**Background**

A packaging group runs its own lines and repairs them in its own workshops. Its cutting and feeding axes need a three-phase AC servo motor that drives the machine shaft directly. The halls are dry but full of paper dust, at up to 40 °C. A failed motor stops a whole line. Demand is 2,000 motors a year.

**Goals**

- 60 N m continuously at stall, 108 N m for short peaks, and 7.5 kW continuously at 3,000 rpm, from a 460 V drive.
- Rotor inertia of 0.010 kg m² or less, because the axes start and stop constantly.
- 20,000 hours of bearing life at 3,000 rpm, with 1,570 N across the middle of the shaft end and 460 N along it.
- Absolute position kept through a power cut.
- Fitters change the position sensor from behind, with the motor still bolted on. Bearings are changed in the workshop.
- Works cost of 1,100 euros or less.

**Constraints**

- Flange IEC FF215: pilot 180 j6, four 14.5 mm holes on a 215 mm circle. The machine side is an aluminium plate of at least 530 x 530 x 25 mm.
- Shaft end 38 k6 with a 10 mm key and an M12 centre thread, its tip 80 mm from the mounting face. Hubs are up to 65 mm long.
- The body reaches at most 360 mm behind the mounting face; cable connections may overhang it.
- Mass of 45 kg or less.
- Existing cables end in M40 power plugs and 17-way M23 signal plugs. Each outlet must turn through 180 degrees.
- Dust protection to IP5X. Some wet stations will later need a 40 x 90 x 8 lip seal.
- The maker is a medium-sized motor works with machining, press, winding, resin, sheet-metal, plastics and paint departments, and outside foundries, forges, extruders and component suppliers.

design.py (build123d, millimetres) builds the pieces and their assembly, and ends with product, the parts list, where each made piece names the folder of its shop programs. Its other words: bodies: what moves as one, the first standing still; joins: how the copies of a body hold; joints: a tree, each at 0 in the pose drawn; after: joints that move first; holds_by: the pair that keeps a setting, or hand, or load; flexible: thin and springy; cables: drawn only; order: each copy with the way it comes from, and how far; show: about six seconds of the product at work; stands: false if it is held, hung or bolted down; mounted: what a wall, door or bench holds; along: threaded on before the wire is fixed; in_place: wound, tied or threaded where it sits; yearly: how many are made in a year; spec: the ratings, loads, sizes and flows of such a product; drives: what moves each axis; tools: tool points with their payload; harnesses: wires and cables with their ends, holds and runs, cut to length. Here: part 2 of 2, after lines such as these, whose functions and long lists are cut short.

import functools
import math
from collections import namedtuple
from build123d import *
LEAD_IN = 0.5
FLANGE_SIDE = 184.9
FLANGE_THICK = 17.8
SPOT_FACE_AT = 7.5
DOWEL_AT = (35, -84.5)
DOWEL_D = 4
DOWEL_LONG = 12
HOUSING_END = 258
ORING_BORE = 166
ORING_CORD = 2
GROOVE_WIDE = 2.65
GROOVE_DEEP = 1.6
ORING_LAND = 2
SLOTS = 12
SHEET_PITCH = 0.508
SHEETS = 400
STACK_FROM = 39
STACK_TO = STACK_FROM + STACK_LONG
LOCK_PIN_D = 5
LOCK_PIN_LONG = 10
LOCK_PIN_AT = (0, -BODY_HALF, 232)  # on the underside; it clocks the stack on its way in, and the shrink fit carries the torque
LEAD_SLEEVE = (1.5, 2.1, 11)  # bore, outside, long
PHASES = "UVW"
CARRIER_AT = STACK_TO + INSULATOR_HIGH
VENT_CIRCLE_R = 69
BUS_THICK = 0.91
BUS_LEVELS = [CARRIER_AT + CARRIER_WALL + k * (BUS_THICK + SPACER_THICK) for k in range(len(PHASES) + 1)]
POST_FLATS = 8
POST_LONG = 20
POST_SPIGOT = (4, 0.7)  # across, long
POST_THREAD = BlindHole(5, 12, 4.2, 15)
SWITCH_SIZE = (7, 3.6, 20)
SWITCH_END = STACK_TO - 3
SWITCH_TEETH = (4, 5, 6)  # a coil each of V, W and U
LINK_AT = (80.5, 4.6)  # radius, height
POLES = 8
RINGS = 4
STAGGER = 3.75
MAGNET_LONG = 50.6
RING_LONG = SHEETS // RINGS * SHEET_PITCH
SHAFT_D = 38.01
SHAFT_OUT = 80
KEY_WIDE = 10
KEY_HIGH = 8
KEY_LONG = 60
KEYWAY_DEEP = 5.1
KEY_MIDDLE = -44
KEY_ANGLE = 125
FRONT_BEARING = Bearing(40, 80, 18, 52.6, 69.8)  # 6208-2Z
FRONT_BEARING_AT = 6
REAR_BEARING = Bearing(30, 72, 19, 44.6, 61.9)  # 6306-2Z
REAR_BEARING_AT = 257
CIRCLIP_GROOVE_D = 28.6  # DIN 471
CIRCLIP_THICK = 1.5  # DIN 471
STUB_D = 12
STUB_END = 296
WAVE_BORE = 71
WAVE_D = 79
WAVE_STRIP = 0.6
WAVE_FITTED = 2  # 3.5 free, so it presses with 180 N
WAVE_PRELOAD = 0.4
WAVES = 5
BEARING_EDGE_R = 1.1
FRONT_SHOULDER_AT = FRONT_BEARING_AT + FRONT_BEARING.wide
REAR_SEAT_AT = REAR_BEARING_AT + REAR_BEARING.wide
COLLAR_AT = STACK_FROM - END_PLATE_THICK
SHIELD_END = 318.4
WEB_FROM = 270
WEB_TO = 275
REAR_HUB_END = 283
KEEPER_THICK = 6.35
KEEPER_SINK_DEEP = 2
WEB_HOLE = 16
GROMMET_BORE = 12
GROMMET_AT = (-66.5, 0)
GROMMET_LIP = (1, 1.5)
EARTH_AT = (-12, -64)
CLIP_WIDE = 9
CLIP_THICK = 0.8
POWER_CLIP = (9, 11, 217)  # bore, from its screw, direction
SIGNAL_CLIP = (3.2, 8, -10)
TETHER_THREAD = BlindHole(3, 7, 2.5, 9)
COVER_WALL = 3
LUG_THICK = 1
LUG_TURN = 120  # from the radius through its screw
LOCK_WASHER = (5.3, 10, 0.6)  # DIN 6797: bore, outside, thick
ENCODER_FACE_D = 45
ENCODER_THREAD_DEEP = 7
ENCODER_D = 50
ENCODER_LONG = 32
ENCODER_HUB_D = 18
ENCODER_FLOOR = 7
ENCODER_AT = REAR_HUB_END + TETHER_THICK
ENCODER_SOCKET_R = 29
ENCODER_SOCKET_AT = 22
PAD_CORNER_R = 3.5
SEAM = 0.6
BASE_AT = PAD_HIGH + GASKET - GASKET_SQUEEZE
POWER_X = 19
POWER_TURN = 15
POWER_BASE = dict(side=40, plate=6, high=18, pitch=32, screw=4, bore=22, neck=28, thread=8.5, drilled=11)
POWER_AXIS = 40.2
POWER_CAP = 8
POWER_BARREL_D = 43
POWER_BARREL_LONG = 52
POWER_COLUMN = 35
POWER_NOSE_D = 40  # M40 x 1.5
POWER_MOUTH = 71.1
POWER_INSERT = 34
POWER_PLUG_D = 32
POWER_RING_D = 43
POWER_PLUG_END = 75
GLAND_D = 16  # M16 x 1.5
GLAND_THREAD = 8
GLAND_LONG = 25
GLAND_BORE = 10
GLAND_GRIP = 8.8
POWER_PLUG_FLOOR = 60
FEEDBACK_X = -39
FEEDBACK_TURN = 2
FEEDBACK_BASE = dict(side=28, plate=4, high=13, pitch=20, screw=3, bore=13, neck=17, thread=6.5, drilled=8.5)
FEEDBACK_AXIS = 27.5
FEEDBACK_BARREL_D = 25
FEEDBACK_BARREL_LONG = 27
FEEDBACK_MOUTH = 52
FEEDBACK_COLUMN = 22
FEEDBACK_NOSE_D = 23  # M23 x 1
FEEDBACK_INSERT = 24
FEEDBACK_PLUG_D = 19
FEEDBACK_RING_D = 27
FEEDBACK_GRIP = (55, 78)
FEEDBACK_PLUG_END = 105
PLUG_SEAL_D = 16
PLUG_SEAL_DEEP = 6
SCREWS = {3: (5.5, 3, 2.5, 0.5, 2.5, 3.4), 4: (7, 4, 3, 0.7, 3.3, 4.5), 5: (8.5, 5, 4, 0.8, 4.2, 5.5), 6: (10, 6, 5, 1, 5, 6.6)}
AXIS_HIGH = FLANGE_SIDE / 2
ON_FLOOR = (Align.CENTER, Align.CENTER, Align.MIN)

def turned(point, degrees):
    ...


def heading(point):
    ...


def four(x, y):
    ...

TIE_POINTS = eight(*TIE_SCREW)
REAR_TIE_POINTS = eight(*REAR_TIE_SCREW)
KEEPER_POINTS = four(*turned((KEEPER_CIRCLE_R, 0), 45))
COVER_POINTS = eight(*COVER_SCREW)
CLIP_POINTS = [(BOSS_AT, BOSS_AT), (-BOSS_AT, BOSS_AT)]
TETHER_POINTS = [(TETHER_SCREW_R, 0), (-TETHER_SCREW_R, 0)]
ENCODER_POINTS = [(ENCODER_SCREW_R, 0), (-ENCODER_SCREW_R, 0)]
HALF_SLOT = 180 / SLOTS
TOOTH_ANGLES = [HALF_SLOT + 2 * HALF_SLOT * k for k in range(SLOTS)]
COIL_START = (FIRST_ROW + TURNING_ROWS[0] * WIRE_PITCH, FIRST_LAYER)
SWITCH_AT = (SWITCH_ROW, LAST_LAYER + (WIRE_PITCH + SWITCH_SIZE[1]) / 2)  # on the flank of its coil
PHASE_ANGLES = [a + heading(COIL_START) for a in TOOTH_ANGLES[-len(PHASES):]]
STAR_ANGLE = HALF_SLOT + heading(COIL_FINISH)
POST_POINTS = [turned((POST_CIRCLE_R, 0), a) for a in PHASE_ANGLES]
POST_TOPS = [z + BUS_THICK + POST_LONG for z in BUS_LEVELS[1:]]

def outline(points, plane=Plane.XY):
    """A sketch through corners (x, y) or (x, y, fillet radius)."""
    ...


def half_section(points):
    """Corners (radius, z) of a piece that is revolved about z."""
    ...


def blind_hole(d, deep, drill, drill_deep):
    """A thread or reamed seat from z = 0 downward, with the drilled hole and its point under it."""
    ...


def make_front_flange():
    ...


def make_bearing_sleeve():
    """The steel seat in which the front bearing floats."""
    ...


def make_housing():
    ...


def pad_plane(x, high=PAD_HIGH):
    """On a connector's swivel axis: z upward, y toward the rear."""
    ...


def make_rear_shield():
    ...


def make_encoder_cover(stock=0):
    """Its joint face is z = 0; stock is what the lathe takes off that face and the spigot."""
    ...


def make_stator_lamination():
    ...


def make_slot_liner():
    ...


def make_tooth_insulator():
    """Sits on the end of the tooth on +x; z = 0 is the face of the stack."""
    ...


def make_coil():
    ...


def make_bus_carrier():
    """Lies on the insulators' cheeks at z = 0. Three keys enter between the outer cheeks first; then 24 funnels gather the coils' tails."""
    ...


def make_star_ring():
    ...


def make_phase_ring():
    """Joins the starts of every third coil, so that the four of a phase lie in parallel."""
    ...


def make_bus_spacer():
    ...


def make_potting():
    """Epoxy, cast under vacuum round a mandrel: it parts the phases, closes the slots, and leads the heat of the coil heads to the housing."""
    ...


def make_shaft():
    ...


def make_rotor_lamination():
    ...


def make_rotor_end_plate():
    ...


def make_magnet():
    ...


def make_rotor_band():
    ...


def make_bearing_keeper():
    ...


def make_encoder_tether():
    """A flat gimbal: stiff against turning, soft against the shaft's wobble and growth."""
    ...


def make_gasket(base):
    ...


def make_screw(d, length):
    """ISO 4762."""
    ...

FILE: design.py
def make_dowel(d, length):
    """ISO 2338."""
    with BuildPart() as dowel:
        Cylinder(d / 2, length, align=ON_FLOOR)
        chamfer(dowel.edges().filter_by(GeomType.CIRCLE), d / 10)
    return dowel.part


def make_lock_washer():
    bore, outside, thick = LOCK_WASHER
    with BuildPart() as washer:
        Cylinder(outside / 2, thick, align=ON_FLOOR)
        Hole(bore / 2)
    return washer.part


def ball_track(radius, wide):
    return [(radius, wide / 2 - 4), (radius - 3, wide / 2, 4), (radius, wide / 2 + 4)]


def make_inner_ring(bearing):
    bore, _, wide, land, _ = bearing
    with BuildPart() as ring:
        revolve(half_section([(bore / 2, 0, BEARING_EDGE_R), (land / 2, 0), *ball_track(land / 2, wide), (land / 2, wide), (bore / 2, wide, BEARING_EDGE_R)]), Axis.Z)
    return ring.part


def make_outer_ring(bearing):
    _, outside, wide, land, rim = bearing
    face = [(land / 2 + 0.05, 1.5), (land / 2 + 0.5, 1.5), (land / 2 + 0.5, 0.4), (rim / 2 - 0.5, 0.4), (rim / 2 - 0.5, 1), (rim / 2, 1),
            (rim / 2, 0), (outside / 2, 0, BEARING_EDGE_R)]
    with BuildPart() as ring:
        revolve(half_section(face + [(p[0], wide - p[1], *p[2:]) for p in face[::-1]] + ball_track(face[0][0], wide)[::-1]), Axis.Z)
    return ring.part


def make_wave_washer():
    bore, outside, strip, fitted = WAVE_BORE, WAVE_D, WAVE_STRIP, WAVE_FITTED
    swing, steps = (fitted + WAVE_PRELOAD - strip) / 2, 8 * WAVES
    with BuildPart() as washer:
        with BuildLine(mode=Mode.PRIVATE):
            rims = [Spline([(*turned((d / 2, 0), 360 * k / steps), (fitted - strip) / 2 + swing * math.cos(2 * math.pi * WAVES * k / steps))
                            for k in range(steps)], periodic=True) for d in (bore, outside)]
        extrude(Face.make_surface_from_curves(*[rim.edge() for rim in rims]), strip, dir=(0, 0, 1))
    return washer.part


def make_circlip():
    with BuildPart() as circlip:
        with BuildSketch():
            with Locations((0, -0.7)):
                Circle(CIRCLIP_GROOVE_D / 2 + 2.8)
            with Locations((0, CIRCLIP_GROOVE_D / 2 + 1.5)):
                RectangleRounded(12, 7, 2)
            Circle(CIRCLIP_GROOVE_D / 2, mode=Mode.SUBTRACT)
            with Locations((0, CIRCLIP_GROOVE_D / 2 + 2.3)):
                Rectangle(2, 8, mode=Mode.SUBTRACT)
                with GridLocations(7, 0, 2, 1):
                    Circle(1, mode=Mode.SUBTRACT)
        extrude(amount=CIRCLIP_THICK)
    return circlip.part


def make_key():
    with BuildPart() as key:
        with BuildSketch(Plane((0, 0, 0), x_dir=(0, 0, 1), z_dir=(0, 1, 0))):
            SlotOverall(KEY_LONG, KEY_WIDE)
        extrude(amount=KEY_HIGH)
        chamfer(key.faces().filter_by(Axis.Y).edges(), LEAD_IN)
    return key.part


def make_oring():
    with BuildPart() as ring:
        Torus((ORING_BORE + ORING_CORD) / 2, ORING_CORD / 2)
    return ring.part


def make_grommet():
    hole, bore = WEB_HOLE, GROMMET_BORE
    wall, (lip, thick) = WEB_TO - WEB_FROM, GROMMET_LIP
    side = [(bore / 2, -thick, 0.8), (hole / 2 + lip, -thick, 0.8), (hole / 2 + lip, 0), (hole / 2, 0)]
    with BuildPart() as grommet:
        revolve(half_section(side + [(p[0], wall - p[1], *p[2:]) for p in side[::-1]]), Axis.Z)
    return grommet.part


def make_cable_clip(clip):
    """A coated steel P-clip; its screw stands at the origin."""
    (bore, reach, _), (wide, thick) = clip, (CLIP_WIDE, CLIP_THICK)
    with BuildPart() as p_clip:
        with BuildSketch(Plane.XZ):
            with Locations((-wide / 2, 0)):
                Rectangle(reach + wide / 2, 2 * thick, align=Align.MIN)
            with Locations((reach, bore / 2 + thick)):
                Circle(bore / 2 + thick)
                Circle(bore / 2, mode=Mode.SUBTRACT)
        extrude(amount=wide / 2, both=True)
        Hole(SCREWS[4][5] / 2)
    return p_clip.part


def make_thermal_switch():
    """Its leads leave at z = 0."""
    with BuildPart() as switch:
        with BuildSketch():
            RectangleRounded(*SWITCH_SIZE[:2], 1)
        extrude(amount=-SWITCH_SIZE[2])
        chamfer(switch.edges().group_by(Axis.Z)[0], LEAD_IN)
    return switch.part


def make_lead_sleeve():
    """Covers a coil's start where the later turns pass it."""
    bore, outside, long = LEAD_SLEEVE
    with BuildPart() as sleeve:
        Cylinder(outside / 2, long, align=ON_FLOOR)
        Hole(bore / 2)
    return sleeve.part


def make_terminal_post():
    """The lead's lug lies on z = 0."""
    with BuildPart() as post:
        with BuildSketch():
            RegularPolygon(POST_FLATS / 2, 6, major_radius=False)
        extrude(amount=-POST_LONG)
        with BuildSketch(Plane.XY.offset(-POST_LONG)):
            Circle(POST_SPIGOT[0] / 2)
        extrude(amount=-POST_SPIGOT[1])
        add(blind_hole(*POST_THREAD), mode=Mode.SUBTRACT)
    return post.part


def make_encoder_case():
    d, long = ENCODER_D, ENCODER_LONG
    with BuildPart() as case:
        revolve(half_section([(ENCODER_HUB_D / 2 + 0.05, 0), (ENCODER_FACE_D / 2, 0), (ENCODER_FACE_D / 2, 2), (d / 2, 2), (d / 2, long, 2),
                              (ENCODER_HUB_D / 2 + 0.05, long)]), Axis.Z)
        with BuildSketch(Plane((0, -ENCODER_SOCKET_R, ENCODER_SOCKET_AT), x_dir=(1, 0, 0), z_dir=(0, 1, 0))):
            Rectangle(20, 6.5)  # JST PH header, 8 ways
        extrude(amount=8)
        with BuildSketch(Plane((0, -ENCODER_SOCKET_R, ENCODER_SOCKET_AT), x_dir=(1, 0, 0), z_dir=(0, 1, 0))):
            Rectangle(18, 4.7)
        extrude(amount=4.6, mode=Mode.SUBTRACT)
        with Locations(*ENCODER_POINTS):
            Hole(TETHER_THREAD.d / 2, ENCODER_THREAD_DEEP)
    return case.part


def make_encoder_hub():
    floor = STUB_END - ENCODER_AT
    with BuildPart() as hub:
        revolve(half_section([(STUB_D / 2 + LEAD_IN, -1.5), (ENCODER_HUB_D / 2, -1.5), (ENCODER_HUB_D / 2, floor + ENCODER_FLOOR),
                              (SCREWS[5][5] / 2, floor + ENCODER_FLOOR), (SCREWS[5][5] / 2, floor), (STUB_D / 2, floor), (STUB_D / 2, LEAD_IN - 1.5)]), Axis.Z)
    return hub.part


def make_connector_base(base, collar, corner_r, taper):
    """The fixed part of a swivelling receptacle: a square plate and a collar, scalloped for the screws."""
    with BuildPart() as fixed:
        with BuildSketch():
            RectangleRounded(base["side"], base["side"], PAD_CORNER_R)
        extrude(amount=base["plate"])
        with BuildSketch(Plane.XY.offset(base["plate"])):
            RectangleRounded(collar, collar, corner_r)
        extrude(amount=base["high"] - base["plate"], taper=taper)
        chamfer(fixed.edges().group_by(Axis.Z)[-1], 0.6)
        with Locations((0, 0, base["high"])):
            CounterBoreHole(base["bore"] / 2, base["neck"] / 2, base["high"] - base["plate"])
            with GridLocations(base["pitch"], base["pitch"], 2, 2):
                CounterBoreHole(SCREWS[base["screw"]][5] / 2, SCREWS[base["screw"]][0] / 2 + 0.8, base["high"] - base["plate"])
    return fixed.part


def make_power_base():
    collar = POWER_COLUMN + 1
    with BuildPart() as fixed:
        add(make_connector_base(POWER_BASE, collar, 6, 2))
        # A sunk panel in each side of the collar
        with Locations((0, 0, POWER_BASE["plate"] + 1)), PolarLocations(collar / 2, 4):
            Box(2.4, 18, 8, align=ON_FLOOR, mode=Mode.SUBTRACT)
    return fixed.part


def make_feedback_base():
    return make_connector_base(FEEDBACK_BASE, 27.5, 8, 14)


def barrel(points, high):
    """A turned shape about the connector's barrel axis, from corners (radius, y)."""
    with BuildPart(mode=Mode.PRIVATE) as shape:
        revolve(outline(points, Plane.XY.offset(high)), Axis((0, 0, high), (0, 1, 0)))
    return shape.part


def make_power_elbow():
    base, d, long, axis = POWER_BASE, POWER_BARREL_D, POWER_BARREL_LONG, POWER_AXIS
    foot, top, half = base["high"] + 2, POWER_AXIS + POWER_BARREL_D / 2, POWER_COLUMN / 2
    with BuildPart() as elbow:
        with BuildSketch(Plane.XY.offset(foot)):
            RectangleRounded(POWER_COLUMN, POWER_COLUMN, 7)
        extrude(amount=top - foot)
        fillet(elbow.edges().group_by(Axis.Z)[-1], 2)
        revolve(half_section([(0, base["plate"]), (base["neck"] / 2, base["plate"]), (base["neck"] / 2, base["high"]), (half - 1, base["high"]),
                              (half - 1, foot), (0, foot)]), Axis.Z)
        add(barrel([(0, 8), (half - 2, 8), (d / 2 - 1, half + 2), (d / 2 - 1, long - 12), (d / 2, long - 11), (d / 2, long, 0.8), (POWER_NOSE_D / 2, long),
                    (POWER_NOSE_D / 2, POWER_MOUTH), (0, POWER_MOUTH)], axis))
        # Gussets and spine that carry the barrel
        extrude(outline([(8, foot + 3), (half, foot + 3), (half + 8, top - 4), (8, top - 4)], Plane.YZ), half - 0.5, both=True)
        extrude(outline([(0, axis), (long - 10, axis), (long - 10, top - 0.6), (0, top - 0.2)], Plane.YZ), 7, both=True)
        # Spanner flats
        with Locations(*[(side * (d / 2 + 2.5), long - 22, axis) for side in (1, -1)]):
            Box(10, 16, d, mode=Mode.SUBTRACT)
        # Crowned back lid
        with BuildSketch(Plane.XY.offset(foot)):
            with Locations((0, 1 - half)):
                Ellipse(10.5, 3)
        extrude(amount=top - foot - 1)
        # Seam of the cap, and a rib on each side of the lid
        with BuildSketch(Plane.XY.offset(top - POWER_CAP)):
            Rectangle(2 * POWER_COLUMN, POWER_COLUMN, align=(Align.CENTER, Align.MAX))
            RectangleRounded(POWER_COLUMN - 2 * SEAM, POWER_COLUMN - 2 * SEAM, 7 - SEAM, mode=Mode.SUBTRACT)
        extrude(amount=SEAM, mode=Mode.SUBTRACT)
        with Locations((0, -half, foot)), GridLocations(22, 0, 2, 1):
            Box(1.6, 3, top - foot - 1, align=ON_FLOOR)
        # Way for the leads, and the socket for the plug
        Cylinder(base["bore"] / 2, axis, align=ON_FLOOR, mode=Mode.SUBTRACT)
        add(barrel([(0, -12), (14, -12), (14, POWER_INSERT), (0, POWER_INSERT)], axis), mode=Mode.SUBTRACT)
        add(barrel([(0, POWER_MOUTH - 16), (POWER_PLUG_D / 2, POWER_MOUTH - 16), (POWER_PLUG_D / 2, POWER_MOUTH), (0, POWER_MOUTH)], axis), mode=Mode.SUBTRACT)
    return elbow.part


def make_power_plug():
    """Coupling ring and socket insert, with a flat back that takes a gland."""
    start, ring, end = POWER_BARREL_LONG + 1, POWER_RING_D / 2, POWER_PLUG_END
    with BuildPart() as plug:
        add(barrel([(0, POWER_MOUTH - 15), (POWER_PLUG_D / 2, POWER_MOUTH - 15), (POWER_PLUG_D / 2, POWER_MOUTH), (POWER_NOSE_D / 2, POWER_MOUTH),
                    (POWER_NOSE_D / 2, start), (ring, start, 0.8), (ring, start + 3), (ring - 0.7, start + 3), (ring - 0.7, start + 5), (ring, start + 5),
                    (ring, end - 1, 1.5), (POWER_PLUG_D / 2, end - 1), (POWER_PLUG_D / 2, end), (GLAND_D / 2, end),
                    (GLAND_D / 2, POWER_PLUG_FLOOR), (0, POWER_PLUG_FLOOR)], POWER_AXIS))
        with BuildSketch(Plane((0, start + 9, POWER_AXIS), x_dir=(1, 0, 0), z_dir=(0, 1, 0))):
            with PolarLocations(ring + 0.4, 24, 7.5):
                Circle(0.8)
        extrude(amount=8, mode=Mode.SUBTRACT)
    return plug.part


def make_gland():
    r, bore, grip = GLAND_D / 2, GLAND_BORE / 2, GLAND_GRIP / 2
    with BuildPart() as gland:
        revolve(half_section([(bore, -GLAND_THREAD), (r, -GLAND_THREAD), (r, 0), (7.6, 0), (7.6, 5.5), (10.6, 5.5), (10.6, 19), (7.6, GLAND_LONG),
                              (grip, GLAND_LONG), (grip, GLAND_LONG - 6), (bore, GLAND_LONG - 8)]), Axis.Z)
        with BuildSketch():
            RegularPolygon(9.5, 6, major_radius=False)
            Circle(bore, mode=Mode.SUBTRACT)
        extrude(amount=3.5)
    return gland.part


def make_feedback_elbow():
    base, d, long, axis = FEEDBACK_BASE, FEEDBACK_BARREL_D, FEEDBACK_BARREL_LONG, FEEDBACK_AXIS
    half = FEEDBACK_COLUMN / 2
    with BuildPart() as elbow:
        with BuildSketch(Plane.XY.offset(base["high"])):
            RectangleRounded(FEEDBACK_COLUMN, FEEDBACK_COLUMN, 6)
        extrude(amount=axis + d / 2 - 0.5 - base["high"])
        fillet(elbow.edges().group_by(Axis.Z)[-1], 3)
        # Mitre seam on both flanks, and the back lid
        with Locations(*[Location((side * half, -1, axis + 1), (-45, 0, 0)) for side in (1, -1)]):
            Box(2 * SEAM, d, SEAM, mode=Mode.SUBTRACT)
        with BuildSketch(Plane.XZ.offset(half - 2)):
            with Locations((0, axis - 1)):
                RectangleRounded(14, d - 4, 2)
        extrude(amount=3.5)
        with Locations((0, 0, base["plate"])):
            Cylinder(base["neck"] / 2, base["high"] - base["plate"], align=ON_FLOOR)
        add(barrel([(0, 2), (half - 1, 2), (d / 2, half + 1), (d / 2, long, 0.5), (FEEDBACK_NOSE_D / 2, long), (FEEDBACK_NOSE_D / 2, FEEDBACK_MOUTH),
                    (0, FEEDBACK_MOUTH)], axis))
        # Spine, and the gusset under the barrel
        extrude(outline([(-half, axis), (long - 6, axis), (long - 6, axis + d / 2 - 1), (-half, axis + d / 2 + 0.5, 1.5)], Plane.YZ), 5.5, both=True)
        extrude(outline([(0, base["high"] + 1), (half, base["high"] + 1), (long - 4, axis - 8), (0, axis - 8)], Plane.YZ), 4, both=True)
        Cylinder(base["bore"] / 2, axis, align=ON_FLOOR, mode=Mode.SUBTRACT)
        add(barrel([(0, -8), (9, -8), (9, FEEDBACK_INSERT), (0, FEEDBACK_INSERT)], axis), mode=Mode.SUBTRACT)
        add(barrel([(0, FEEDBACK_MOUTH - 12), (FEEDBACK_PLUG_D / 2, FEEDBACK_MOUTH - 12), (FEEDBACK_PLUG_D / 2, FEEDBACK_MOUTH), (0, FEEDBACK_MOUTH)], axis), mode=Mode.SUBTRACT)
    return elbow.part


def make_feedback_plug():
    """Coupling nut with two beads and a fluted grip, shell, and domed gland nut."""
    start, r, end, nose = FEEDBACK_BARREL_LONG + 0.5, FEEDBACK_RING_D / 2, FEEDBACK_PLUG_END, FEEDBACK_NOSE_D / 2
    grip_from, grip_to = FEEDBACK_GRIP
    beads = [p for y in (grip_from - 16, grip_from - 5) for p in ((r - 0.8, y - 1), (r, y), (r, y + 2), (r - 0.8, y + 3))]
    with BuildPart() as plug:
        add(barrel([(0, FEEDBACK_MOUTH - 11), (FEEDBACK_PLUG_D / 2, FEEDBACK_MOUTH - 11), (FEEDBACK_PLUG_D / 2, FEEDBACK_MOUTH), (nose, FEEDBACK_MOUTH),
                    (nose, start), (r - 0.8, start), *beads, (r - 0.8, grip_from - 1), (r, grip_from), (r, grip_to + 3), (r - 1.5, grip_to + 4),
                    (r - 1.5, grip_to + 7), (r - 0.3, grip_to + 8), (r - 0.3, end, 4), (PLUG_SEAL_D / 2, end),
                    (PLUG_SEAL_D / 2, end - PLUG_SEAL_DEEP), (0, end - PLUG_SEAL_DEEP)], FEEDBACK_AXIS))
        with BuildSketch(Plane((0, grip_from + 1, FEEDBACK_AXIS), x_dir=(1, 0, 0), z_dir=(0, 1, 0))):
            with PolarLocations(r + 0.2, 22, 4):
                Circle(1.1)
        extrude(amount=grip_to - grip_from, mode=Mode.SUBTRACT)
    return plug.part


def make_feedback_plug_seal():
    floor, face = FEEDBACK_PLUG_END - PLUG_SEAL_DEEP, FEEDBACK_PLUG_END
    with BuildPart() as seal:
        add(barrel([(0, floor), (PLUG_SEAL_D / 2, floor), (PLUG_SEAL_D / 2, face, 1.5), (0, face)], FEEDBACK_AXIS))
    return seal.part


def on_axis(z=0, angle=0, at=(0, 0), flip=False):
    return MOTOR * Pos(*at, z) * Rot(0, 0, angle) * Rot(180 * flip, 0, 0)


def spot(place, x, y, z):
    return [round(v, 3) for v in (place * Pos(x, y, z)).position]


def way(place, x, y, z):
    return [round(a - b, 3) for a, b in zip(spot(place, x, y, z), spot(place, 0, 0, 0))]


def contacts(elbow, y, high, layout):
    """Where the contacts stand on the back of a connector's insert."""
    names, radius = layout
    places = [turned((radius, 0), 360 * (k + 0.5) / len(names)) for k in range(len(names))]
    return {name: spot(elbow, x, y, high + z) for name, (x, z) in zip(names, places)}


def clip_hold(copy, place, clip):
    return {"by": copy, "at": spot(place, clip[1], 0, clip[0] / 2 + CLIP_THICK), "along": way(place, 0, 1, 0), "after": copy}


def lug(on, screw, at, z):
    """A ring lug under a screw and its lock washer."""
    return {"on": on, "by": "ring M5", "at": spot(MOTOR, *at, z), "out": way(on_axis(angle=heading(at) + LUG_TURN), 1, 0, 0),
            "row": way(MOTOR, 0, 0, 1), "after": screw}


def round_axis(radius, angle, z):
    return spot(on_axis(z, angle), radius, 0, 0)


def switch_link(side):
    """From the slot of an outer switch, round the back of an insulator, into the middle slot."""
    near, (far, high) = VENT_CIRCLE_R, LINK_AT
    return [round_axis(r, 180 + side * a, STACK_TO + high) for r, a in [(near, 2 * HALF_SLOT), (far, 2 * HALF_SLOT), (far, HALF_SLOT), (far, 1.2), (near, 1.2)]]


def copies(name, count):
    return [f"{name}-{k + 1}" for k in range(count)]


MOTOR = Plane((0, 0, AXIS_HIGH), x_dir=(-1, 0, 0), z_dir=(0, 1, 0)).location
POWER_FOOT = MOTOR * pad_plane(POWER_X, BASE_AT).location
POWER_ELBOW = POWER_FOOT * Rot(0, 0, POWER_TURN)
GLAND_AT = POWER_ELBOW * Location((0, POWER_PLUG_END, POWER_AXIS), (-90, 0, 0))
FEEDBACK_FOOT = MOTOR * pad_plane(FEEDBACK_X, BASE_AT).location
FEEDBACK_ELBOW = FEEDBACK_FOOT * Rot(0, 0, 180 + FEEDBACK_TURN)
POWER_CLIP_AT, SIGNAL_CLIP_AT = (on_axis(REAR_HUB_END, clip[2], p) for clip, p in zip((POWER_CLIP, SIGNAL_CLIP), CLIP_POINTS))
SWITCH_PLACES = [on_axis(SWITCH_END, TOOTH_ANGLES[k]) * Pos(SWITCH_AT) for k in SWITCH_TEETH]

if __name__ == "__main__":
    stator_lamination, rotor_lamination, magnet = make_stator_lamination(), make_rotor_lamination(), make_magnet()
    liner, insulator, coil = make_slot_liner(), make_tooth_insulator(), make_coil()
    end_plate, oring, lock_washer = make_rotor_end_plate(), make_oring(), make_lock_washer()
    phase_ring, spacer, post = make_phase_ring(), make_bus_spacer(), make_terminal_post()
    lead_sleeve, switch = make_lead_sleeve(), make_thermal_switch()
    screw, dowel = functools.cache(make_screw), functools.cache(make_dowel)
    groove = ORING_LAND + GROOVE_WIDE / 2
    assembly = Compound(children=[
        on_axis() * make_housing(),  # Housing-1
        on_axis() * make_front_flange(),  # Front flange-1
        on_axis() * make_bearing_sleeve(),  # Bearing sleeve-1
        on_axis() * make_rear_shield(),  # Rear shield-1
        on_axis(SHIELD_END) * make_encoder_cover(),  # Encoder cover-1
        *[on_axis(SPOT_FACE_AT, at=p, flip=True) * screw(6, 25) for p in TIE_POINTS],  # Flange screw
        *[on_axis(SHIELD_END, at=p) * screw(6, 75) for p in REAR_TIE_POINTS],  # Shield screw
        *[on_axis(SHIELD_END + COVER_WALL, at=p) * screw(4, 10) for p in COVER_POINTS],  # Cover screw
        *[on_axis(z - DOWEL_LONG / 2, at=DOWEL_AT) * dowel(DOWEL_D, DOWEL_LONG) for z in (FLANGE_THICK, HOUSING_END)],  # Dowel
        MOTOR * Location(LOCK_PIN_AT, (-90, 0, 0)) * dowel(LOCK_PIN_D, LOCK_PIN_LONG),  # Stator pin-1
        *[on_axis(z) * oring for z in (FLANGE_THICK + groove, HOUSING_END - groove, SHIELD_END - GROOVE_DEEP / 2)],  # Body O-ring
        *[on_axis(STACK_FROM + k * SHEET_PITCH) * stator_lamination for k in range(SHEETS)],  # Stator lamination
        *[on_axis(STACK_FROM, a - HALF_SLOT) * liner for a in TOOTH_ANGLES],  # Slot liner
        *[on_axis(z, a, flip=z == STACK_FROM) * insulator for z in (STACK_FROM, STACK_TO) for a in TOOTH_ANGLES],  # Tooth insulator
        *[on_axis(STACK_FROM, a) * coil for a in TOOTH_ANGLES],  # Coil
        *[on_axis(CARRIER_AT - LEAD_SLEEVE[2], at=turned(COIL_START, a)) * lead_sleeve for a in TOOTH_ANGLES],  # Lead sleeve
        *[place * switch for place in SWITCH_PLACES],  # Thermal switch
        on_axis(CARRIER_AT) * make_bus_carrier(),  # Bus carrier-1
        on_axis(BUS_LEVELS[0], STAR_ANGLE) * make_star_ring(),  # Star ring-1
        *[on_axis(z + BUS_THICK) * spacer for z in BUS_LEVELS[:-1]],  # Bus spacer
        *[on_axis(z, a) * phase_ring for z, a in zip(BUS_LEVELS[1:], PHASE_ANGLES)],  # Phase ring
        *[on_axis(z, a, p) * post for z, a, p in zip(POST_TOPS, PHASE_ANGLES, POST_POINTS)],  # Terminal post
        on_axis() * make_potting(),  # Potting-1
        *[on_axis(z + LUG_THICK, at=p) * lock_washer for z, p in zip(POST_TOPS, POST_POINTS)],  # Terminal washer
        *[on_axis(z + LUG_THICK + LOCK_WASHER[2], at=p) * screw(5, 10) for z, p in zip(POST_TOPS, POST_POINTS)],  # Terminal screw
        on_axis(angle=KEY_ANGLE) * make_shaft(),  # Shaft-1

        on_axis(KEY_MIDDLE, KEY_ANGLE) * Pos(0, SHAFT_D / 2 - KEYWAY_DEEP) * make_key(),  # Key-1
        *[on_axis(z) * end_plate for z in (COLLAR_AT, STACK_TO)],  # Rotor end plate
        *[on_axis(STACK_FROM + k * SHEET_PITCH, k * RINGS // SHEETS * STAGGER) * rotor_lamination for k in range(SHEETS)],  # Rotor lamination
        *[on_axis(STACK_FROM + (k + 0.5) * RING_LONG - MAGNET_LONG / 2, k * STAGGER + n * 360 / POLES) * magnet for k in range(RINGS) for n in range(POLES)],  # Magnet
        on_axis(STACK_FROM) * make_rotor_band(),  # Rotor band-1
        on_axis(FRONT_BEARING_AT) * make_inner_ring(FRONT_BEARING),  # Front bearing inner ring-1
        on_axis(FRONT_BEARING_AT) * make_outer_ring(FRONT_BEARING),  # Front bearing outer ring-1
        on_axis(FRONT_SHOULDER_AT) * make_wave_washer(),  # Wave washer-1
        on_axis(REAR_BEARING_AT) * make_inner_ring(REAR_BEARING),  # Rear bearing inner ring-1
        on_axis(REAR_BEARING_AT) * make_outer_ring(REAR_BEARING),  # Rear bearing outer ring-1
        on_axis(REAR_SEAT_AT) * make_circlip(),  # Circlip-1
        on_axis(REAR_BEARING_AT - KEEPER_THICK) * make_bearing_keeper(),  # Bearing keeper-1
        *[on_axis(REAR_HUB_END - KEEPER_SINK_DEEP, at=p) * screw(5, 30) for p in KEEPER_POINTS],  # Keeper screw
        on_axis(ENCODER_AT) * make_encoder_case(),  # Encoder case-1
        on_axis(ENCODER_AT) * make_encoder_hub(),  # Encoder hub-1
        on_axis(STUB_END + ENCODER_FLOOR) * screw(5, 16),  # Encoder screw-1
        on_axis(REAR_HUB_END) * make_encoder_tether(),  # Encoder tether-1
        *[on_axis(REAR_HUB_END, at=p, flip=True) * screw(3, 6) for p in ENCODER_POINTS],  # Tether screw
        *[on_axis(ENCODER_AT, at=p) * screw(3, 6) for p in TETHER_POINTS],  # Tether screw
        on_axis(WEB_FROM, at=GROMMET_AT) * make_grommet(),  # Grommet-1
        on_axis(REAR_HUB_END + LUG_THICK, at=EARTH_AT) * lock_washer,  # Earth washer-1
        on_axis(REAR_HUB_END + LUG_THICK + LOCK_WASHER[2], at=EARTH_AT) * screw(5, 10),  # Earth screw-1
        POWER_CLIP_AT * make_cable_clip(POWER_CLIP),  # Power clip-1
        SIGNAL_CLIP_AT * make_cable_clip(SIGNAL_CLIP),  # Signal clip-1
        *[on_axis(REAR_HUB_END + 2 * CLIP_THICK, at=p) * screw(4, 8) for p in CLIP_POINTS],  # Clip screw
        MOTOR * pad_plane(POWER_X).location * make_gasket(POWER_BASE),  # Power gasket-1
        POWER_FOOT * make_power_base(),  # Power base-1
        POWER_ELBOW * make_power_elbow(),  # Power elbow-1
        POWER_ELBOW * make_power_plug(),  # Power plug-1
        GLAND_AT * make_gland(),  # Power gland-1
        *[POWER_FOOT * Pos(*p, POWER_BASE["plate"]) * screw(4, 14) for p in four(POWER_BASE["pitch"] / 2, POWER_BASE["pitch"] / 2)],  # Power base screw
        MOTOR * pad_plane(FEEDBACK_X).location * make_gasket(FEEDBACK_BASE),  # Feedback gasket-1
        FEEDBACK_FOOT * make_feedback_base(),  # Feedback base-1
        FEEDBACK_ELBOW * make_feedback_elbow(),  # Feedback elbow-1
        FEEDBACK_ELBOW * make_feedback_plug(),  # Feedback plug-1
        FEEDBACK_ELBOW * make_feedback_plug_seal(),  # Feedback plug seal-1
        *[FEEDBACK_FOOT * Pos(*p, FEEDBACK_BASE["plate"]) * screw(3, 10) for p in four(FEEDBACK_BASE["pitch"] / 2, FEEDBACK_BASE["pitch"] / 2)],  # Feedback base screw
    ])

REAR, FRONT, UP, DOWN = [0, 1, 0], [0, -1, 0], [0, 0, 1], [0, 0, -1]
STATOR_SHEETS, ROTOR_SHEETS = copies("Stator lamination", SHEETS), copies("Rotor lamination", SHEETS)
COILS, LINERS, INSULATORS = copies("Coil", SLOTS), copies("Slot liner", SLOTS), copies("Tooth insulator", 2 * SLOTS)
MAGNETS, LEAD_SLEEVES = copies("Magnet", RINGS * POLES), copies("Lead sleeve", SLOTS)
SWITCHES, SPACERS, PHASE_RINGS, POSTS, TERMINAL_WASHERS, TERMINAL_SCREWS = (
    copies(name, len(PHASES)) for name in ("Thermal switch", "Bus spacer", "Phase ring", "Terminal post", "Terminal washer", "Terminal screw"))
STALL_AMPS = 33
# The feedback cable falls over the left side, so that drips run away from the plug
CABLE_DRAPE = [[20, 145, 207], [-41, 140, 197], [-95, 155, 168], [-120, 170, 105], [-126, 195, 45], [-130, 250, 10]]
SIGNALS = [("SIN+", "encoder.1", "1", "black"), ("SIN-", "encoder.2", "2", "white"), ("COS+", "encoder.3", "3", "red"), ("COS-", "encoder.4", "4", "pink"),
           ("DATA+", "encoder.5", "5", "green"), ("DATA-", "encoder.6", "6", "yellow"), ("+9V", "encoder.7", "11", "orange"), ("COM", "encoder.8", "12", "grey"),
           ("TS+", "switch1.1", "13", "blue"), ("TS-", "switch3.2", "14", "violet")]
POWER_CONTACTS, FEEDBACK_CONTACTS = (["U", "V", "W", "PE"], 7), ([pin for _, _, pin, _ in SIGNALS], 5)
BEARING_6208 = {"bought": "deep-groove ball bearing 6208-2Z C3, 40 x 80 x 18, dynamic rating 32.5 kN, polyurea grease for 150 C",
                "material": "bearing steel 100Cr6", "finish": "steel"}
BEARING_6306 = {"bought": "deep-groove ball bearing 6306-2Z C3, 30 x 72 x 19, polyurea grease for 150 C", "material": "bearing steel 100Cr6", "finish": "steel"}
ENCODER_UNIT = {"bought": "multi-turn sin/cos encoder, 1024 periods, 9 V 0.08 A, blind hollow shaft 12"}
POWER_UNIT = {"bought": "M40 angled swivel receptacle with friction lock, stops and O-rings, 8 contacts, 630 V 70 A", "material": "zinc", "finish": "black paint"}
FEEDBACK_UNIT = {"bought": "M23 angled swivel receptacle with friction lock, stops and O-rings, 17 contacts", "material": "zinc", "finish": "black paint"}
POWER_THREAD = {"d": POWER_NOSE_D, "pitch": 1.5, "from": [0, POWER_BARREL_LONG + 1, POWER_AXIS], "to": [0, POWER_MOUTH, POWER_AXIS]}
FEEDBACK_THREAD = {"d": FEEDBACK_NOSE_D, "pitch": 1, "from": [0, FEEDBACK_BARREL_LONG + 1, FEEDBACK_AXIS], "to": [0, FEEDBACK_MOUTH, FEEDBACK_AXIS]}

product = {
    "name": "AC servo motor, FF215 flange, 60 N m at stall, 7.5 kW at 3000 rpm",
    "yearly": 2000,
    "pieces": {
        "Housing": {"folder": "housing", "material": "aluminium 6063-T6", "finish": "black paint"},
        "Front flange": {"folder": "front_flange", "material": "aluminium A356", "finish": "steel"},
        "Rear shield": {"folder": "rear_shield", "material": "aluminium A356", "finish": "black paint"},
        "Encoder cover": {"folder": "encoder_cover", "material": "aluminium A380", "finish": "black paint"},
        "Stator lamination": {"folder": "stator_lamination", "material": "electrical steel M400-50A", "finish": "steel"},
        "Slot liner": {"folder": "slot_liner", "material": "PPSU", "finish": "#e8dfc0 plastic"},
        "Tooth insulator": {"folder": "tooth_insulator", "material": "PPS-GF40", "finish": "black plastic"},
        "Coil": {"folder": "coil", "material": "copper", "finish": "copper", "flexible": True},
        "Bus carrier": {"folder": "bus_carrier", "material": "PPS-GF40", "finish": "black plastic"},
        "Star ring": {"folder": "star_ring", "material": "copper", "finish": "copper"},
        "Phase ring": {"folder": "phase_ring", "material": "copper", "finish": "copper"},
        "Bus spacer": {"folder": "bus_spacer", "material": "PPSU", "finish": "#e8dfc0 plastic"},
        "Bearing sleeve": {"folder": "bearing_sleeve", "material": "steel C45", "finish": "steel"},
        "Shaft": {"folder": "shaft", "material": "alloy steel 42CrMo4", "finish": "blackened steel"},
        "Rotor lamination": {"folder": "rotor_lamination", "material": "electrical steel M400-50A", "finish": "steel"},
        "Rotor end plate": {"folder": "rotor_end_plate", "material": "aluminium 6061-T6", "finish": "aluminium"},
        "Bearing keeper": {"folder": "bearing_keeper", "material": "mild steel S235", "finish": "zinc steel"},
        "Encoder tether": {"folder": "encoder_tether", "material": "stainless spring steel 301", "finish": "stainless steel"},
        "Power gasket": {"bought": "flange gasket for an M40 receptacle, 40 x 40 x 1", "material": "rubber FKM", "finish": "black rubber"},
        "Feedback gasket": {"bought": "flange gasket for an M23 receptacle, 28 x 28 x 1", "material": "rubber FKM", "finish": "black rubber"},
        "Magnet": {"bought": "NdFeB N38UH arc magnet, R45.5 x R40.55 x 38 degrees x 50.6", "material": "sintered NdFeB", "finish": "nickel", "grams": 54},
        "Rotor band": {"bought": "resin-impregnated glass banding tape, 20 x 0.25, two layers", "material": "glass fibre tape", "finish": "#d8cf9e plastic", "grams": 55},
        "Front bearing inner ring": {**BEARING_6208, "grams": 110},
        "Front bearing outer ring": {**BEARING_6208, "grams": 265},
        "Rear bearing inner ring": {**BEARING_6306, "grams": 105},
        "Rear bearing outer ring": {**BEARING_6306, "grams": 250},
        "Wave washer": {"bought": "wave washer for an 80 mm bearing, 71 x 79 x 0.6, 3.5 high when free", "material": "spring steel", "finish": "blackened steel", "flexible": True},
        "Circlip": {"bought": "circlip DIN 471 30 x 1.5", "material": "spring steel", "finish": "blackened steel", "flexible": True},
        "Key": {"bought": "parallel key DIN 6885 A 10 x 8 x 60", "material": "steel C45", "finish": "steel"},
        "Encoder case": {**ENCODER_UNIT, "finish": "aluminium", "grams": 160,
                         "threads": [{"male": False, "d": 3, "pitch": 0.5, "from": [*p, 0], "to": [*p, ENCODER_THREAD_DEEP]} for p in ENCODER_POINTS]},
        "Encoder hub": {**ENCODER_UNIT, "finish": "stainless steel", "grams": 40},
        "Thermal switch": {"bought": "sealed bimetal thermal switch, opens at 150 C, 2.5 A, double sleeve for reinforced insulation (4 kV), with 600 V leads",
                           "finish": "white plastic", "grams": 3},
        "Lead sleeve": {"bought": "silicone-coated glass sleeving 1.5 x 0.3, class H, 11 long", "material": "silicone", "finish": "white plastic"},
        "Potting": {"bought": "filled epoxy potting resin, class H, 1 W/m K", "material": "epoxy resin", "finish": "#5a3a24 plastic", "grams": 1600},
        "Terminal post": {"bought": "brass solder standoff M5 x 20, hexagon 8, with spigot", "material": "brass", "finish": "brass",
                          "threads": [{"male": False, "d": 5, "pitch": 0.8, "from": [0, 0, 0], "to": [0, 0, -POST_THREAD.deep]}]},
        "Power base": {**POWER_UNIT, "grams": 80},
        "Power elbow": {**POWER_UNIT, "grams": 270, "threads": [{"male": True, **POWER_THREAD}]},
        "Feedback base": {**FEEDBACK_UNIT, "grams": 30},
        "Feedback elbow": {**FEEDBACK_UNIT, "grams": 80, "threads": [{"male": True, **FEEDBACK_THREAD}]},
        "Power plug": {"bought": "M40 power plug, short, 8 contacts, M16 cable entry", "material": "brass", "finish": "nickel", "grams": 90,
                       "threads": [{"male": False, **POWER_THREAD},
                                   {"male": False, "d": GLAND_D, "pitch": 1.5, "from": [0, POWER_PLUG_END, POWER_AXIS], "to": [0, POWER_PLUG_FLOOR, POWER_AXIS]}]},
        "Power gland": {"bought": "GLAND M16", "finish": "black plastic"},
        "Feedback plug": {"bought": "M23 cable plug, 17 contacts", "material": "brass", "finish": "nickel", "grams": 120,
                          "threads": [{"male": False, **FEEDBACK_THREAD}]},
        "Feedback plug seal": {"bought": "M23 cable plug, 17 contacts", "material": "rubber", "finish": "black rubber", "grams": 2},
        "Grommet": {"bought": "rubber grommet 12 x 16 x 5", "material": "rubber EPDM", "finish": "black rubber"},
        "Power clip": {"bought": "coated steel P-clip 9 mm", "material": "steel", "finish": "black rubber"},
        "Signal clip": {"bought": "coated steel P-clip 3.2 mm", "material": "steel", "finish": "black rubber"},
        "Clip screw": {"bought": "ISO4762 M4x8"},
        "Body O-ring": {"bought": "ORING 166x2", "material": "rubber FKM"},
        "Dowel": {"bought": "ISO2338 4x12"},
        "Stator pin": {"bought": "ISO2338 5x10"},
        "Earth washer": {"bought": "toothed lock washer DIN 6797 5.3", "material": "spring steel", "finish": "zinc steel"},
        "Terminal washer": {"bought": "toothed lock washer DIN 6797 5.3", "material": "spring steel", "finish": "zinc steel"},
        "Terminal screw": {"bought": "ISO4762 M5x10"},
        "Flange screw": {"bought": "ISO4762 M6x25", "finish": "stainless steel"},
        "Shield screw": {"bought": "ISO4762 M6x75", "finish": "blackened steel"},
        "Cover screw": {"bought": "ISO4762 M4x10", "finish": "blackened steel"},
        "Keeper screw": {"bought": "ISO4762 M5x30"},
        "Encoder screw": {"bought": "ISO4762 M5x16"},
        "Tether screw": {"bought": "ISO4762 M3x6"},
        "Earth screw": {"bought": "ISO4762 M5x10"},
        "Power base screw": {"bought": "ISO4762 M4x14", "finish": "blackened steel"},
        "Feedback base screw": {"bought": "ISO4762 M3x10", "finish": "blackened steel"},
    },
    "bodies": {
        "frame": ["Housing-1"],
        "rotor": ["Shaft-1", "Key-1", *copies("Rotor end plate", 2), *ROTOR_SHEETS, *MAGNETS, "Rotor band-1", "Front bearing inner ring-1",
                  "Rear bearing inner ring-1", "Circlip-1", "Encoder hub-1", "Encoder screw-1"],
        "power connector": ["Power elbow-1", "Power plug-1", "Power gland-1"],
        "feedback connector": ["Feedback elbow-1", "Feedback plug-1", "Feedback plug seal-1"],
    },
    "joins": [
        # The stack is bonded sheet to sheet and shrunk in as one
        *[[sheet, "Housing-1", "press"] for sheet in STATOR_SHEETS],
        *[[piece, "Shaft-1", "press"] for piece in [*ROTOR_SHEETS, *copies("Rotor end plate", 2), "Key-1", "Front bearing inner ring-1", "Rear bearing inner ring-1"]],
        # The potting bonds the wound stator into one block with the housing
        *[[liner, STATOR_SHEETS[0], "glue"] for liner in LINERS],
        *[[insulator, STATOR_SHEETS[0 if k < SLOTS else -1], "glue"] for k, insulator in enumerate(INSULATORS)],
        *[["Potting-1", piece, "glue"] for piece in ["Housing-1", "Bus carrier-1", *COILS, *SWITCHES, *SPACERS, *POSTS]],
        *[[sleeve, coil, "glue"] for sleeve, coil in zip(LEAD_SLEEVES, COILS)],
        # The posts are brazed to their rings beforehand. The stripped tails are soldered in their forks by iron, with Sn95Sb5, which melts at 235 C;
        # the carrier's PPS bears that, and the potting takes all load off the joints
        *[[ring, coil, "solder"] for k, coil in enumerate(COILS) for ring in ("Star ring-1", PHASE_RINGS[k % len(PHASES)])],
        *[[post, ring, "solder"] for post, ring in zip(POSTS, PHASE_RINGS)],
        ["Bearing sleeve-1", "Front flange-1", "press"],
        *[[magnet, ROTOR_SHEETS[(2 * (k // POLES) + 1) * SHEETS // (2 * RINGS)], "glue"] for k, magnet in enumerate(MAGNETS)],
        *[["Rotor band-1", magnet, "glue"] for magnet in MAGNETS],
        *[[pin, "Housing-1", "press"] for pin in [*copies("Dowel", 2), "Stator pin-1"]],
    ],
    "joints": [
        {"name": "shaft", "type": "hinge", "on": "frame", "moves": "rotor", "at": spot(MOTOR, 0, 0, FRONT_SHOULDER_AT), "axis": FRONT},
        {"name": "power swivel", "type": "hinge", "on": "frame", "moves": "power connector", "at": spot(POWER_FOOT, 0, 0, POWER_BASE["high"]), "axis": UP,
         "range": [-POWER_TURN, 180 - POWER_TURN], "holds_by": ["Power base-1", "Power elbow-1"]},
        {"name": "feedback swivel", "type": "hinge", "on": "frame", "moves": "feedback connector", "at": spot(FEEDBACK_FOOT, 0, 0, FEEDBACK_BASE["high"]), "axis": UP,
         "range": [-FEEDBACK_TURN, 180 - FEEDBACK_TURN], "holds_by": ["Feedback base-1", "Feedback elbow-1"]},
    ],
    # On a 530 x 530 x 25 aluminium plate in air at 40 C it sheds 500 W, with the case at 110 C and the class H winding at 140 C. Without end that gives
    # 60 N m at stall (460 W in the copper), 48 N m at 1500 rpm, and 24 N m or 7.5 kW at 3000 rpm (80 W in the copper, 410 W in iron and magnets)
    "drives": [{"joint": "shaft", "by": ["Coil-1", "Magnet-1"], "rated": 60, "peak": 108, "speed": 18000, "brake": False}],
    "tools": [{"on": "Shaft-1", "at": spot(MOTOR, 0, 0, -SHAFT_OUT / 2), "payload_kg": 160}],  # the radial load allowed at 3000 rpm
    # The drive stands in a cabinet of its own, and holds the fuses and the stop circuit. There is no brake and no fan.
    # 460 V three-phase, 33 A (61 A for seconds), from the drive: M40 contacts U, V, W > phase leads > terminal posts > phase rings > twelve coils > star ring
    # Earth: M40 contact PE > ring lug under its own screw and lock washer, on a bare boss of the rear shield
    # 9 V, 0.08 A, from the drive: M23 contacts 11, 12 > encoder; its sine, cosine and data pairs return on 1 to 6
    # Thermal switches, one on a coil of each phase, in series, on 600 V leads in a glass sleeve: M23 contacts 13, 14 > the drive's overtemperature input
    "harnesses": [
        {"name": "Power leads", "after": "Power elbow-1",
         "ends": {**{f"post{phase}": lug(*terminal) for phase, *terminal in zip(PHASES, POSTS, TERMINAL_SCREWS, POST_POINTS, POST_TOPS)},
                  "earth": lug("Earth screw-1", "Earth screw-1", EARTH_AT, REAR_HUB_END),
                  "socket": {"on": "Power elbow-1", "by": "solder", "at": spot(POWER_ELBOW, 0, POWER_INSERT, POWER_AXIS), "out": way(POWER_ELBOW, 0, -1, 0),
                             "pins": contacts(POWER_ELBOW, POWER_INSERT, POWER_AXIS, POWER_CONTACTS), "fitted_in_place": True}},
         "holds": {"clip": clip_hold("Power clip-1", POWER_CLIP_AT, POWER_CLIP)},
         "runs": [["postU", 120, round_axis(57, -38, 296), round_axis(60, -8, 301), round_axis(57, 18, 296), "clip"],
                  ["postV", 80, round_axis(55, -10, 292), round_axis(54, 15, 291), "clip"],
                  ["postW", 47, "clip"],
                  ["earth", 130, round_axis(52, -68, 291), round_axis(47, -35, 295), round_axis(47, 5, 295), "clip"],
                  ["clip", 130, spot(POWER_FOOT, 0, 0, -15), spot(POWER_FOOT, 0, 0, 22), spot(POWER_ELBOW, 0, 16, POWER_AXIS), "socket"]],
         "wires": [["U", "postU.1", "socket.U", "6 mm2 PTFE 600 V brown", STALL_AMPS], ["V", "postV.1", "socket.V", "6 mm2 PTFE 600 V black", STALL_AMPS],
                   ["W", "postW.1", "socket.W", "6 mm2 PTFE 600 V blue", STALL_AMPS], ["PE", "earth.1", "socket.PE", "6 mm2 PTFE 600 V green-yellow"]]},
        # The switches' leads are laid before the stator is potted; the encoder's wires join them when the socket is fitted
        {"name": "Feedback leads", "after": "Bus carrier-1",
         "ends": {"encoder": {"on": "Encoder case-1", "by": "JST PH 8", "at": spot(MOTOR, 0, -ENCODER_SOCKET_R, ENCODER_AT + ENCODER_SOCKET_AT),
                              "out": [0, 0, -1], "row": [1, 0, 0], "after": "Feedback elbow-1", "fitted_in_place": True},
                  **{f"switch{k + 1}": {"on": switch, "by": "lead", "at": spot(place, 0, 0, 0), "out": REAR, "pitch": 1.2, "row": way(place, 1, 0, 0),
                                        "fitted_in_place": True} for k, (switch, place) in enumerate(zip(SWITCHES, SWITCH_PLACES))},
                  "socket": {"on": "Feedback elbow-1", "by": "solder", "at": spot(FEEDBACK_ELBOW, 0, FEEDBACK_INSERT, FEEDBACK_AXIS),
                             "out": way(FEEDBACK_ELBOW, 0, -1, 0), "pins": contacts(FEEDBACK_ELBOW, FEEDBACK_INSERT, FEEDBACK_AXIS, FEEDBACK_CONTACTS),
                             "after": "Feedback elbow-1", "fitted_in_place": True}},
         "holds": {"clip": clip_hold("Signal clip-1", SIGNAL_CLIP_AT, SIGNAL_CLIP), "fork": {"at": round_axis(VENT_CIRCLE_R, 180, STACK_TO + 14), "along": REAR}},
         "runs": [{"via": ["encoder", 150, spot(MOTOR, -10, -50, 305), spot(MOTOR, -36, -42, 302), spot(MOTOR, -46, -5, 295), "clip"], "cover": "twisted"},
                  {"via": ["switch1", 76, *switch_link(-1), "fork"], "cover": "sleeve", "dressed": True},
                  {"via": ["switch2", 18, "fork"], "cover": "sleeve"},
                  {"via": ["switch3", 76, *switch_link(1), "fork"], "cover": "sleeve", "dressed": True},
                  {"via": ["fork", 90, round_axis(VENT_CIRCLE_R, 180, WEB_TO), spot(MOTOR, -59, 8, 291), spot(MOTOR, -43, 26, 289), "clip"], "cover": "sleeve"},
                  {"via": ["clip", 100, spot(FEEDBACK_FOOT, 0, 0, -20), spot(FEEDBACK_FOOT, 0, 0, 16), spot(FEEDBACK_ELBOW, 0, 11, FEEDBACK_AXIS), "socket"],
                   "cover": "twisted"}],
         "wires": [[net, source, f"socket.{pin}", f"AWG26 PTFE 600 V {colour}", 0.1] for net, source, pin, colour in SIGNALS]
         + [[f"TS link {k}", f"switch{k}.2", f"switch{k + 1}.1", "AWG26 PTFE 600 V white", 0.1] for k in (1, 2)]},
        {"name": "Feedback cable", "after": "Feedback plug-1",
         "ends": {"plug": {"on": "Feedback elbow-1", "drawn": "Feedback plug-1", "by": "M23 17",
                           "at": spot(FEEDBACK_ELBOW, 0, FEEDBACK_PLUG_END, FEEDBACK_AXIS), "out": way(FEEDBACK_ELBOW, 0, 1, 0)},
                  "drive": {"by": "open", "at": [-128, 320, 4], "out": FRONT}},
         "runs": [["plug", 560, *CABLE_DRAPE, "drive"]],
         "cables": [{"kind": "10x0.14 screened twisted-pair cable, grey", "d": 7, "from": "plug", "to": "drive",
                     "cores": [[net, pin, pin, colour, 0.1] for net, _, pin, colour in SIGNALS]}]},
        {"name": "Drive leads", "after": "Power gland-1",
         "ends": {"plug": {"on": "Power elbow-1", "drawn": "Power plug-1", "by": "M40 8", "at": spot(POWER_ELBOW, 0, POWER_PLUG_FLOOR, POWER_AXIS),
                           "out": way(POWER_ELBOW, 0, 1, 0), "fitted_in_place": True},
                  "drive": {"by": "open", "at": [-30, 350, 5], "out": [0.5, 0.6, 0.6]}},
         "holds": {"gland": {"by": "Power gland-1", "at": spot(GLAND_AT, 0, 0, GLAND_LONG - 3), "along": way(GLAND_AT, 0, 0, 1)}},
         "runs": [["plug", 39, "gland", 385, [-48, 410, 205], [-25, 425, 140], [-10, 400, 60], "drive"]],
         "wires": [[net, f"plug.{net}", f"drive.{net}", "6 mm2 PTFE 600 V black", STALL_AMPS] for net in "UVW"]
         + [["PE", "plug.PE", "drive.PE", "6 mm2 PTFE 600 V green-yellow"]]},
    ],
    # All screws but those of earth and terminals go in with thread locker; M6 to 8 N m, the M5 of keeper and terminals to 2 N m
    "order": [
        *[{"group": f"bus {phase}", "steps": [{"put": [ring]}, {"put": [post], "from": REAR, "travel": 5}]} for phase, ring, post in zip(PHASES, PHASE_RINGS, POSTS)],
        {"group": "stator", "steps": [
            {"put": STATOR_SHEETS[:1]},
            *[{"put": [sheet], "from": REAR, "travel": 5} for sheet in STATOR_SHEETS[1:]],
            {"put": LINERS, "from": REAR, "travel": 215},
            {"put": INSULATORS[:SLOTS], "from": FRONT, "travel": 20},
            {"put": INSULATORS[SLOTS:], "from": REAR, "travel": 20},
            {"put": COILS, "in_place": "wound"},
            {"put": LEAD_SLEEVES, "from": REAR, "travel": 25},
            {"put": SWITCHES, "from": REAR, "travel": 55},
            {"put": ["Bus carrier-1"], "from": REAR, "travel": 20},
            {"put": ["Star ring-1"], "from": REAR, "travel": 10},
            *[{"put": [piece], "from": REAR, "travel": 30} for phase, spacer in zip(PHASES, SPACERS) for piece in (spacer, f"@bus {phase}")]]},
        {"group": "flange", "steps": [
            {"put": ["Front flange-1"]},
            {"put": ["Bearing sleeve-1"], "from": FRONT, "travel": 40},  # chilled, into the flange at 150 C; its seat is then bored true to the spigot
            {"put": ["Wave washer-1"], "from": FRONT, "travel": 40},
            {"put": ["Body O-ring-1"], "from": REAR, "travel": 20}]},
        {"group": "rotor", "steps": [
            {"put": ["Shaft-1"]},
            # Plates and sheets go on hot, the sheets as four bonded packs
            *[{"put": [piece], "from": REAR, "travel": 270} for piece in ["Rotor end plate-1", *ROTOR_SHEETS, "Rotor end plate-2"]],
            *[{"put": [magnet], "from": way(MOTOR, *turned((1, 0), k // POLES * STAGGER + k * 360 / POLES), 0), "travel": 20} for k, magnet in enumerate(MAGNETS)],
            {"put": ["Rotor band-1"], "in_place": "wound"},
            {"put": ["@flange"], "from": FRONT, "travel": 120},
            # A stepped tube pushes both rings at once, with the shaft standing on its rear shoulder
            {"put": ["Front bearing inner ring-1", "Front bearing outer ring-1"], "from": FRONT, "travel": 110}]},
        {"group": "shield", "steps": [
            {"put": ["Rear shield-1"]},
            {"put": ["Body O-ring-2"], "from": FRONT, "travel": 20},
            {"put": ["Grommet-1"], "from": FRONT, "travel": 30},
            {"put": ["Rear bearing inner ring-1", "Rear bearing outer ring-1"], "from": FRONT, "travel": 30},
            {"put": ["Bearing keeper-1"], "from": FRONT, "travel": 15},
            {"put": copies("Keeper screw", 4), "from": REAR, "travel": 70}]},
        {"group": "encoder", "steps": [
            {"put": ["Encoder case-1", "Encoder hub-1"]},
            {"put": ["Encoder tether-1"], "from": FRONT, "travel": 10},
            {"put": ["Tether screw-1", "Tether screw-2"], "from": FRONT, "travel": 15}]},
        {"put": ["Housing-1"]},
        {"put": ["Stator pin-1"], "from": DOWN, "travel": 15},
        {"put": ["@stator"], "from": REAR, "travel": 245},
        {"put": ["Potting-1"], "in_place": "poured"},  # once it is cured, both spigot seats are skimmed true to the stator's bore
        {"put": ["Dowel-1"], "from": FRONT, "travel": 15},
        {"put": ["Dowel-2"], "from": REAR, "travel": 15},
        {"put": ["@shield"], "from": REAR, "travel": 55},
        {"put": copies("Shield screw", 8), "from": REAR, "travel": 85},
        # The press holds the shaft by its two centres; the rear centre is a 30 mm bar that slides in the rear bearing, whose inner ring a tube backs
        {"put": ["@rotor"], "from": FRONT, "travel": 290},
        {"put": ["Circlip-1"], "from": REAR, "travel": 50},
        {"put": copies("Flange screw", 8), "from": FRONT, "travel": 40},
        {"put": ["@encoder"], "from": REAR, "travel": 45},
        {"put": ["Encoder screw-1", "Tether screw-3", "Tether screw-4"], "from": REAR, "travel": 45},
        {"put": ["Power gasket-1", "Feedback gasket-1"], "from": UP, "travel": 10},
        # Each receptacle goes on whole, and its elbow is swung aside for the screws
        {"put": ["Power base-1", "Feedback base-1"], "from": UP, "travel": 20},
        {"put": copies("Power base screw", 4) + copies("Feedback base screw", 4), "from": UP, "travel": 30},
        {"put": ["Power elbow-1", "Feedback elbow-1"], "from": UP, "travel": 25},
        {"put": ["Power clip-1", "Signal clip-1", "Earth washer-1", *TERMINAL_WASHERS], "from": REAR, "travel": 45},
        {"put": ["Earth screw-1", *TERMINAL_SCREWS, *copies("Clip screw", 2)], "from": REAR, "travel": 50},
        {"put": ["Body O-ring-3"], "from": REAR, "travel": 15},
        {"put": ["Encoder cover-1"], "from": REAR, "travel": 20},
        {"put": copies("Cover screw", 8), "from": REAR, "travel": 20},
        {"put": ["Key-1"], "from": way(on_axis(angle=KEY_ANGLE), 0, 1, 0), "travel": 15},
        {"put": ["Power plug-1"], "from": way(POWER_ELBOW, 0, 1, 0), "travel": 30},
        {"put": ["Power gland-1"], "from": way(GLAND_AT, 0, 0, 1), "travel": 15},
        {"put": ["Feedback plug-1", "Feedback plug seal-1"], "from": way(FEEDBACK_ELBOW, 0, 1, 0), "travel": 35},
    ],
    "show": [{"move": {"power swivel": 25, "feedback swivel": 15}, "seconds": 0.6}, {"move": {"power swivel": 0, "feedback swivel": 0}, "seconds": 0.6},
             {"move": {"shaft": 120}, "seconds": 0.7}, {"move": {"shaft": 210}, "seconds": 0.6}, {"move": {"shaft": 0}, "seconds": 0.8},
             {"move": {"shaft": 1080}, "seconds": 3, "steady": True}],
    "stands": False,
    "mounted": ["Front flange-1"],
    "spec": {"grams": 40000, "size": [FLANGE_SIDE, None, 246.5], "volts": 460, "mates": [["Front flange-1", "PCD 215"]],
             "loads": [{"on": "Shaft-1", "newtons": 1570, "way": [0, 0, -1], "at": spot(MOTOR, 0, 0, -SHAFT_OUT / 2)},
                       {"on": "Shaft-1", "newtons": 460, "way": REAR, "at": spot(MOTOR, 0, 0, -SHAFT_OUT)},
                       {"joint": "shaft", "newton_metres": 108}]},
}
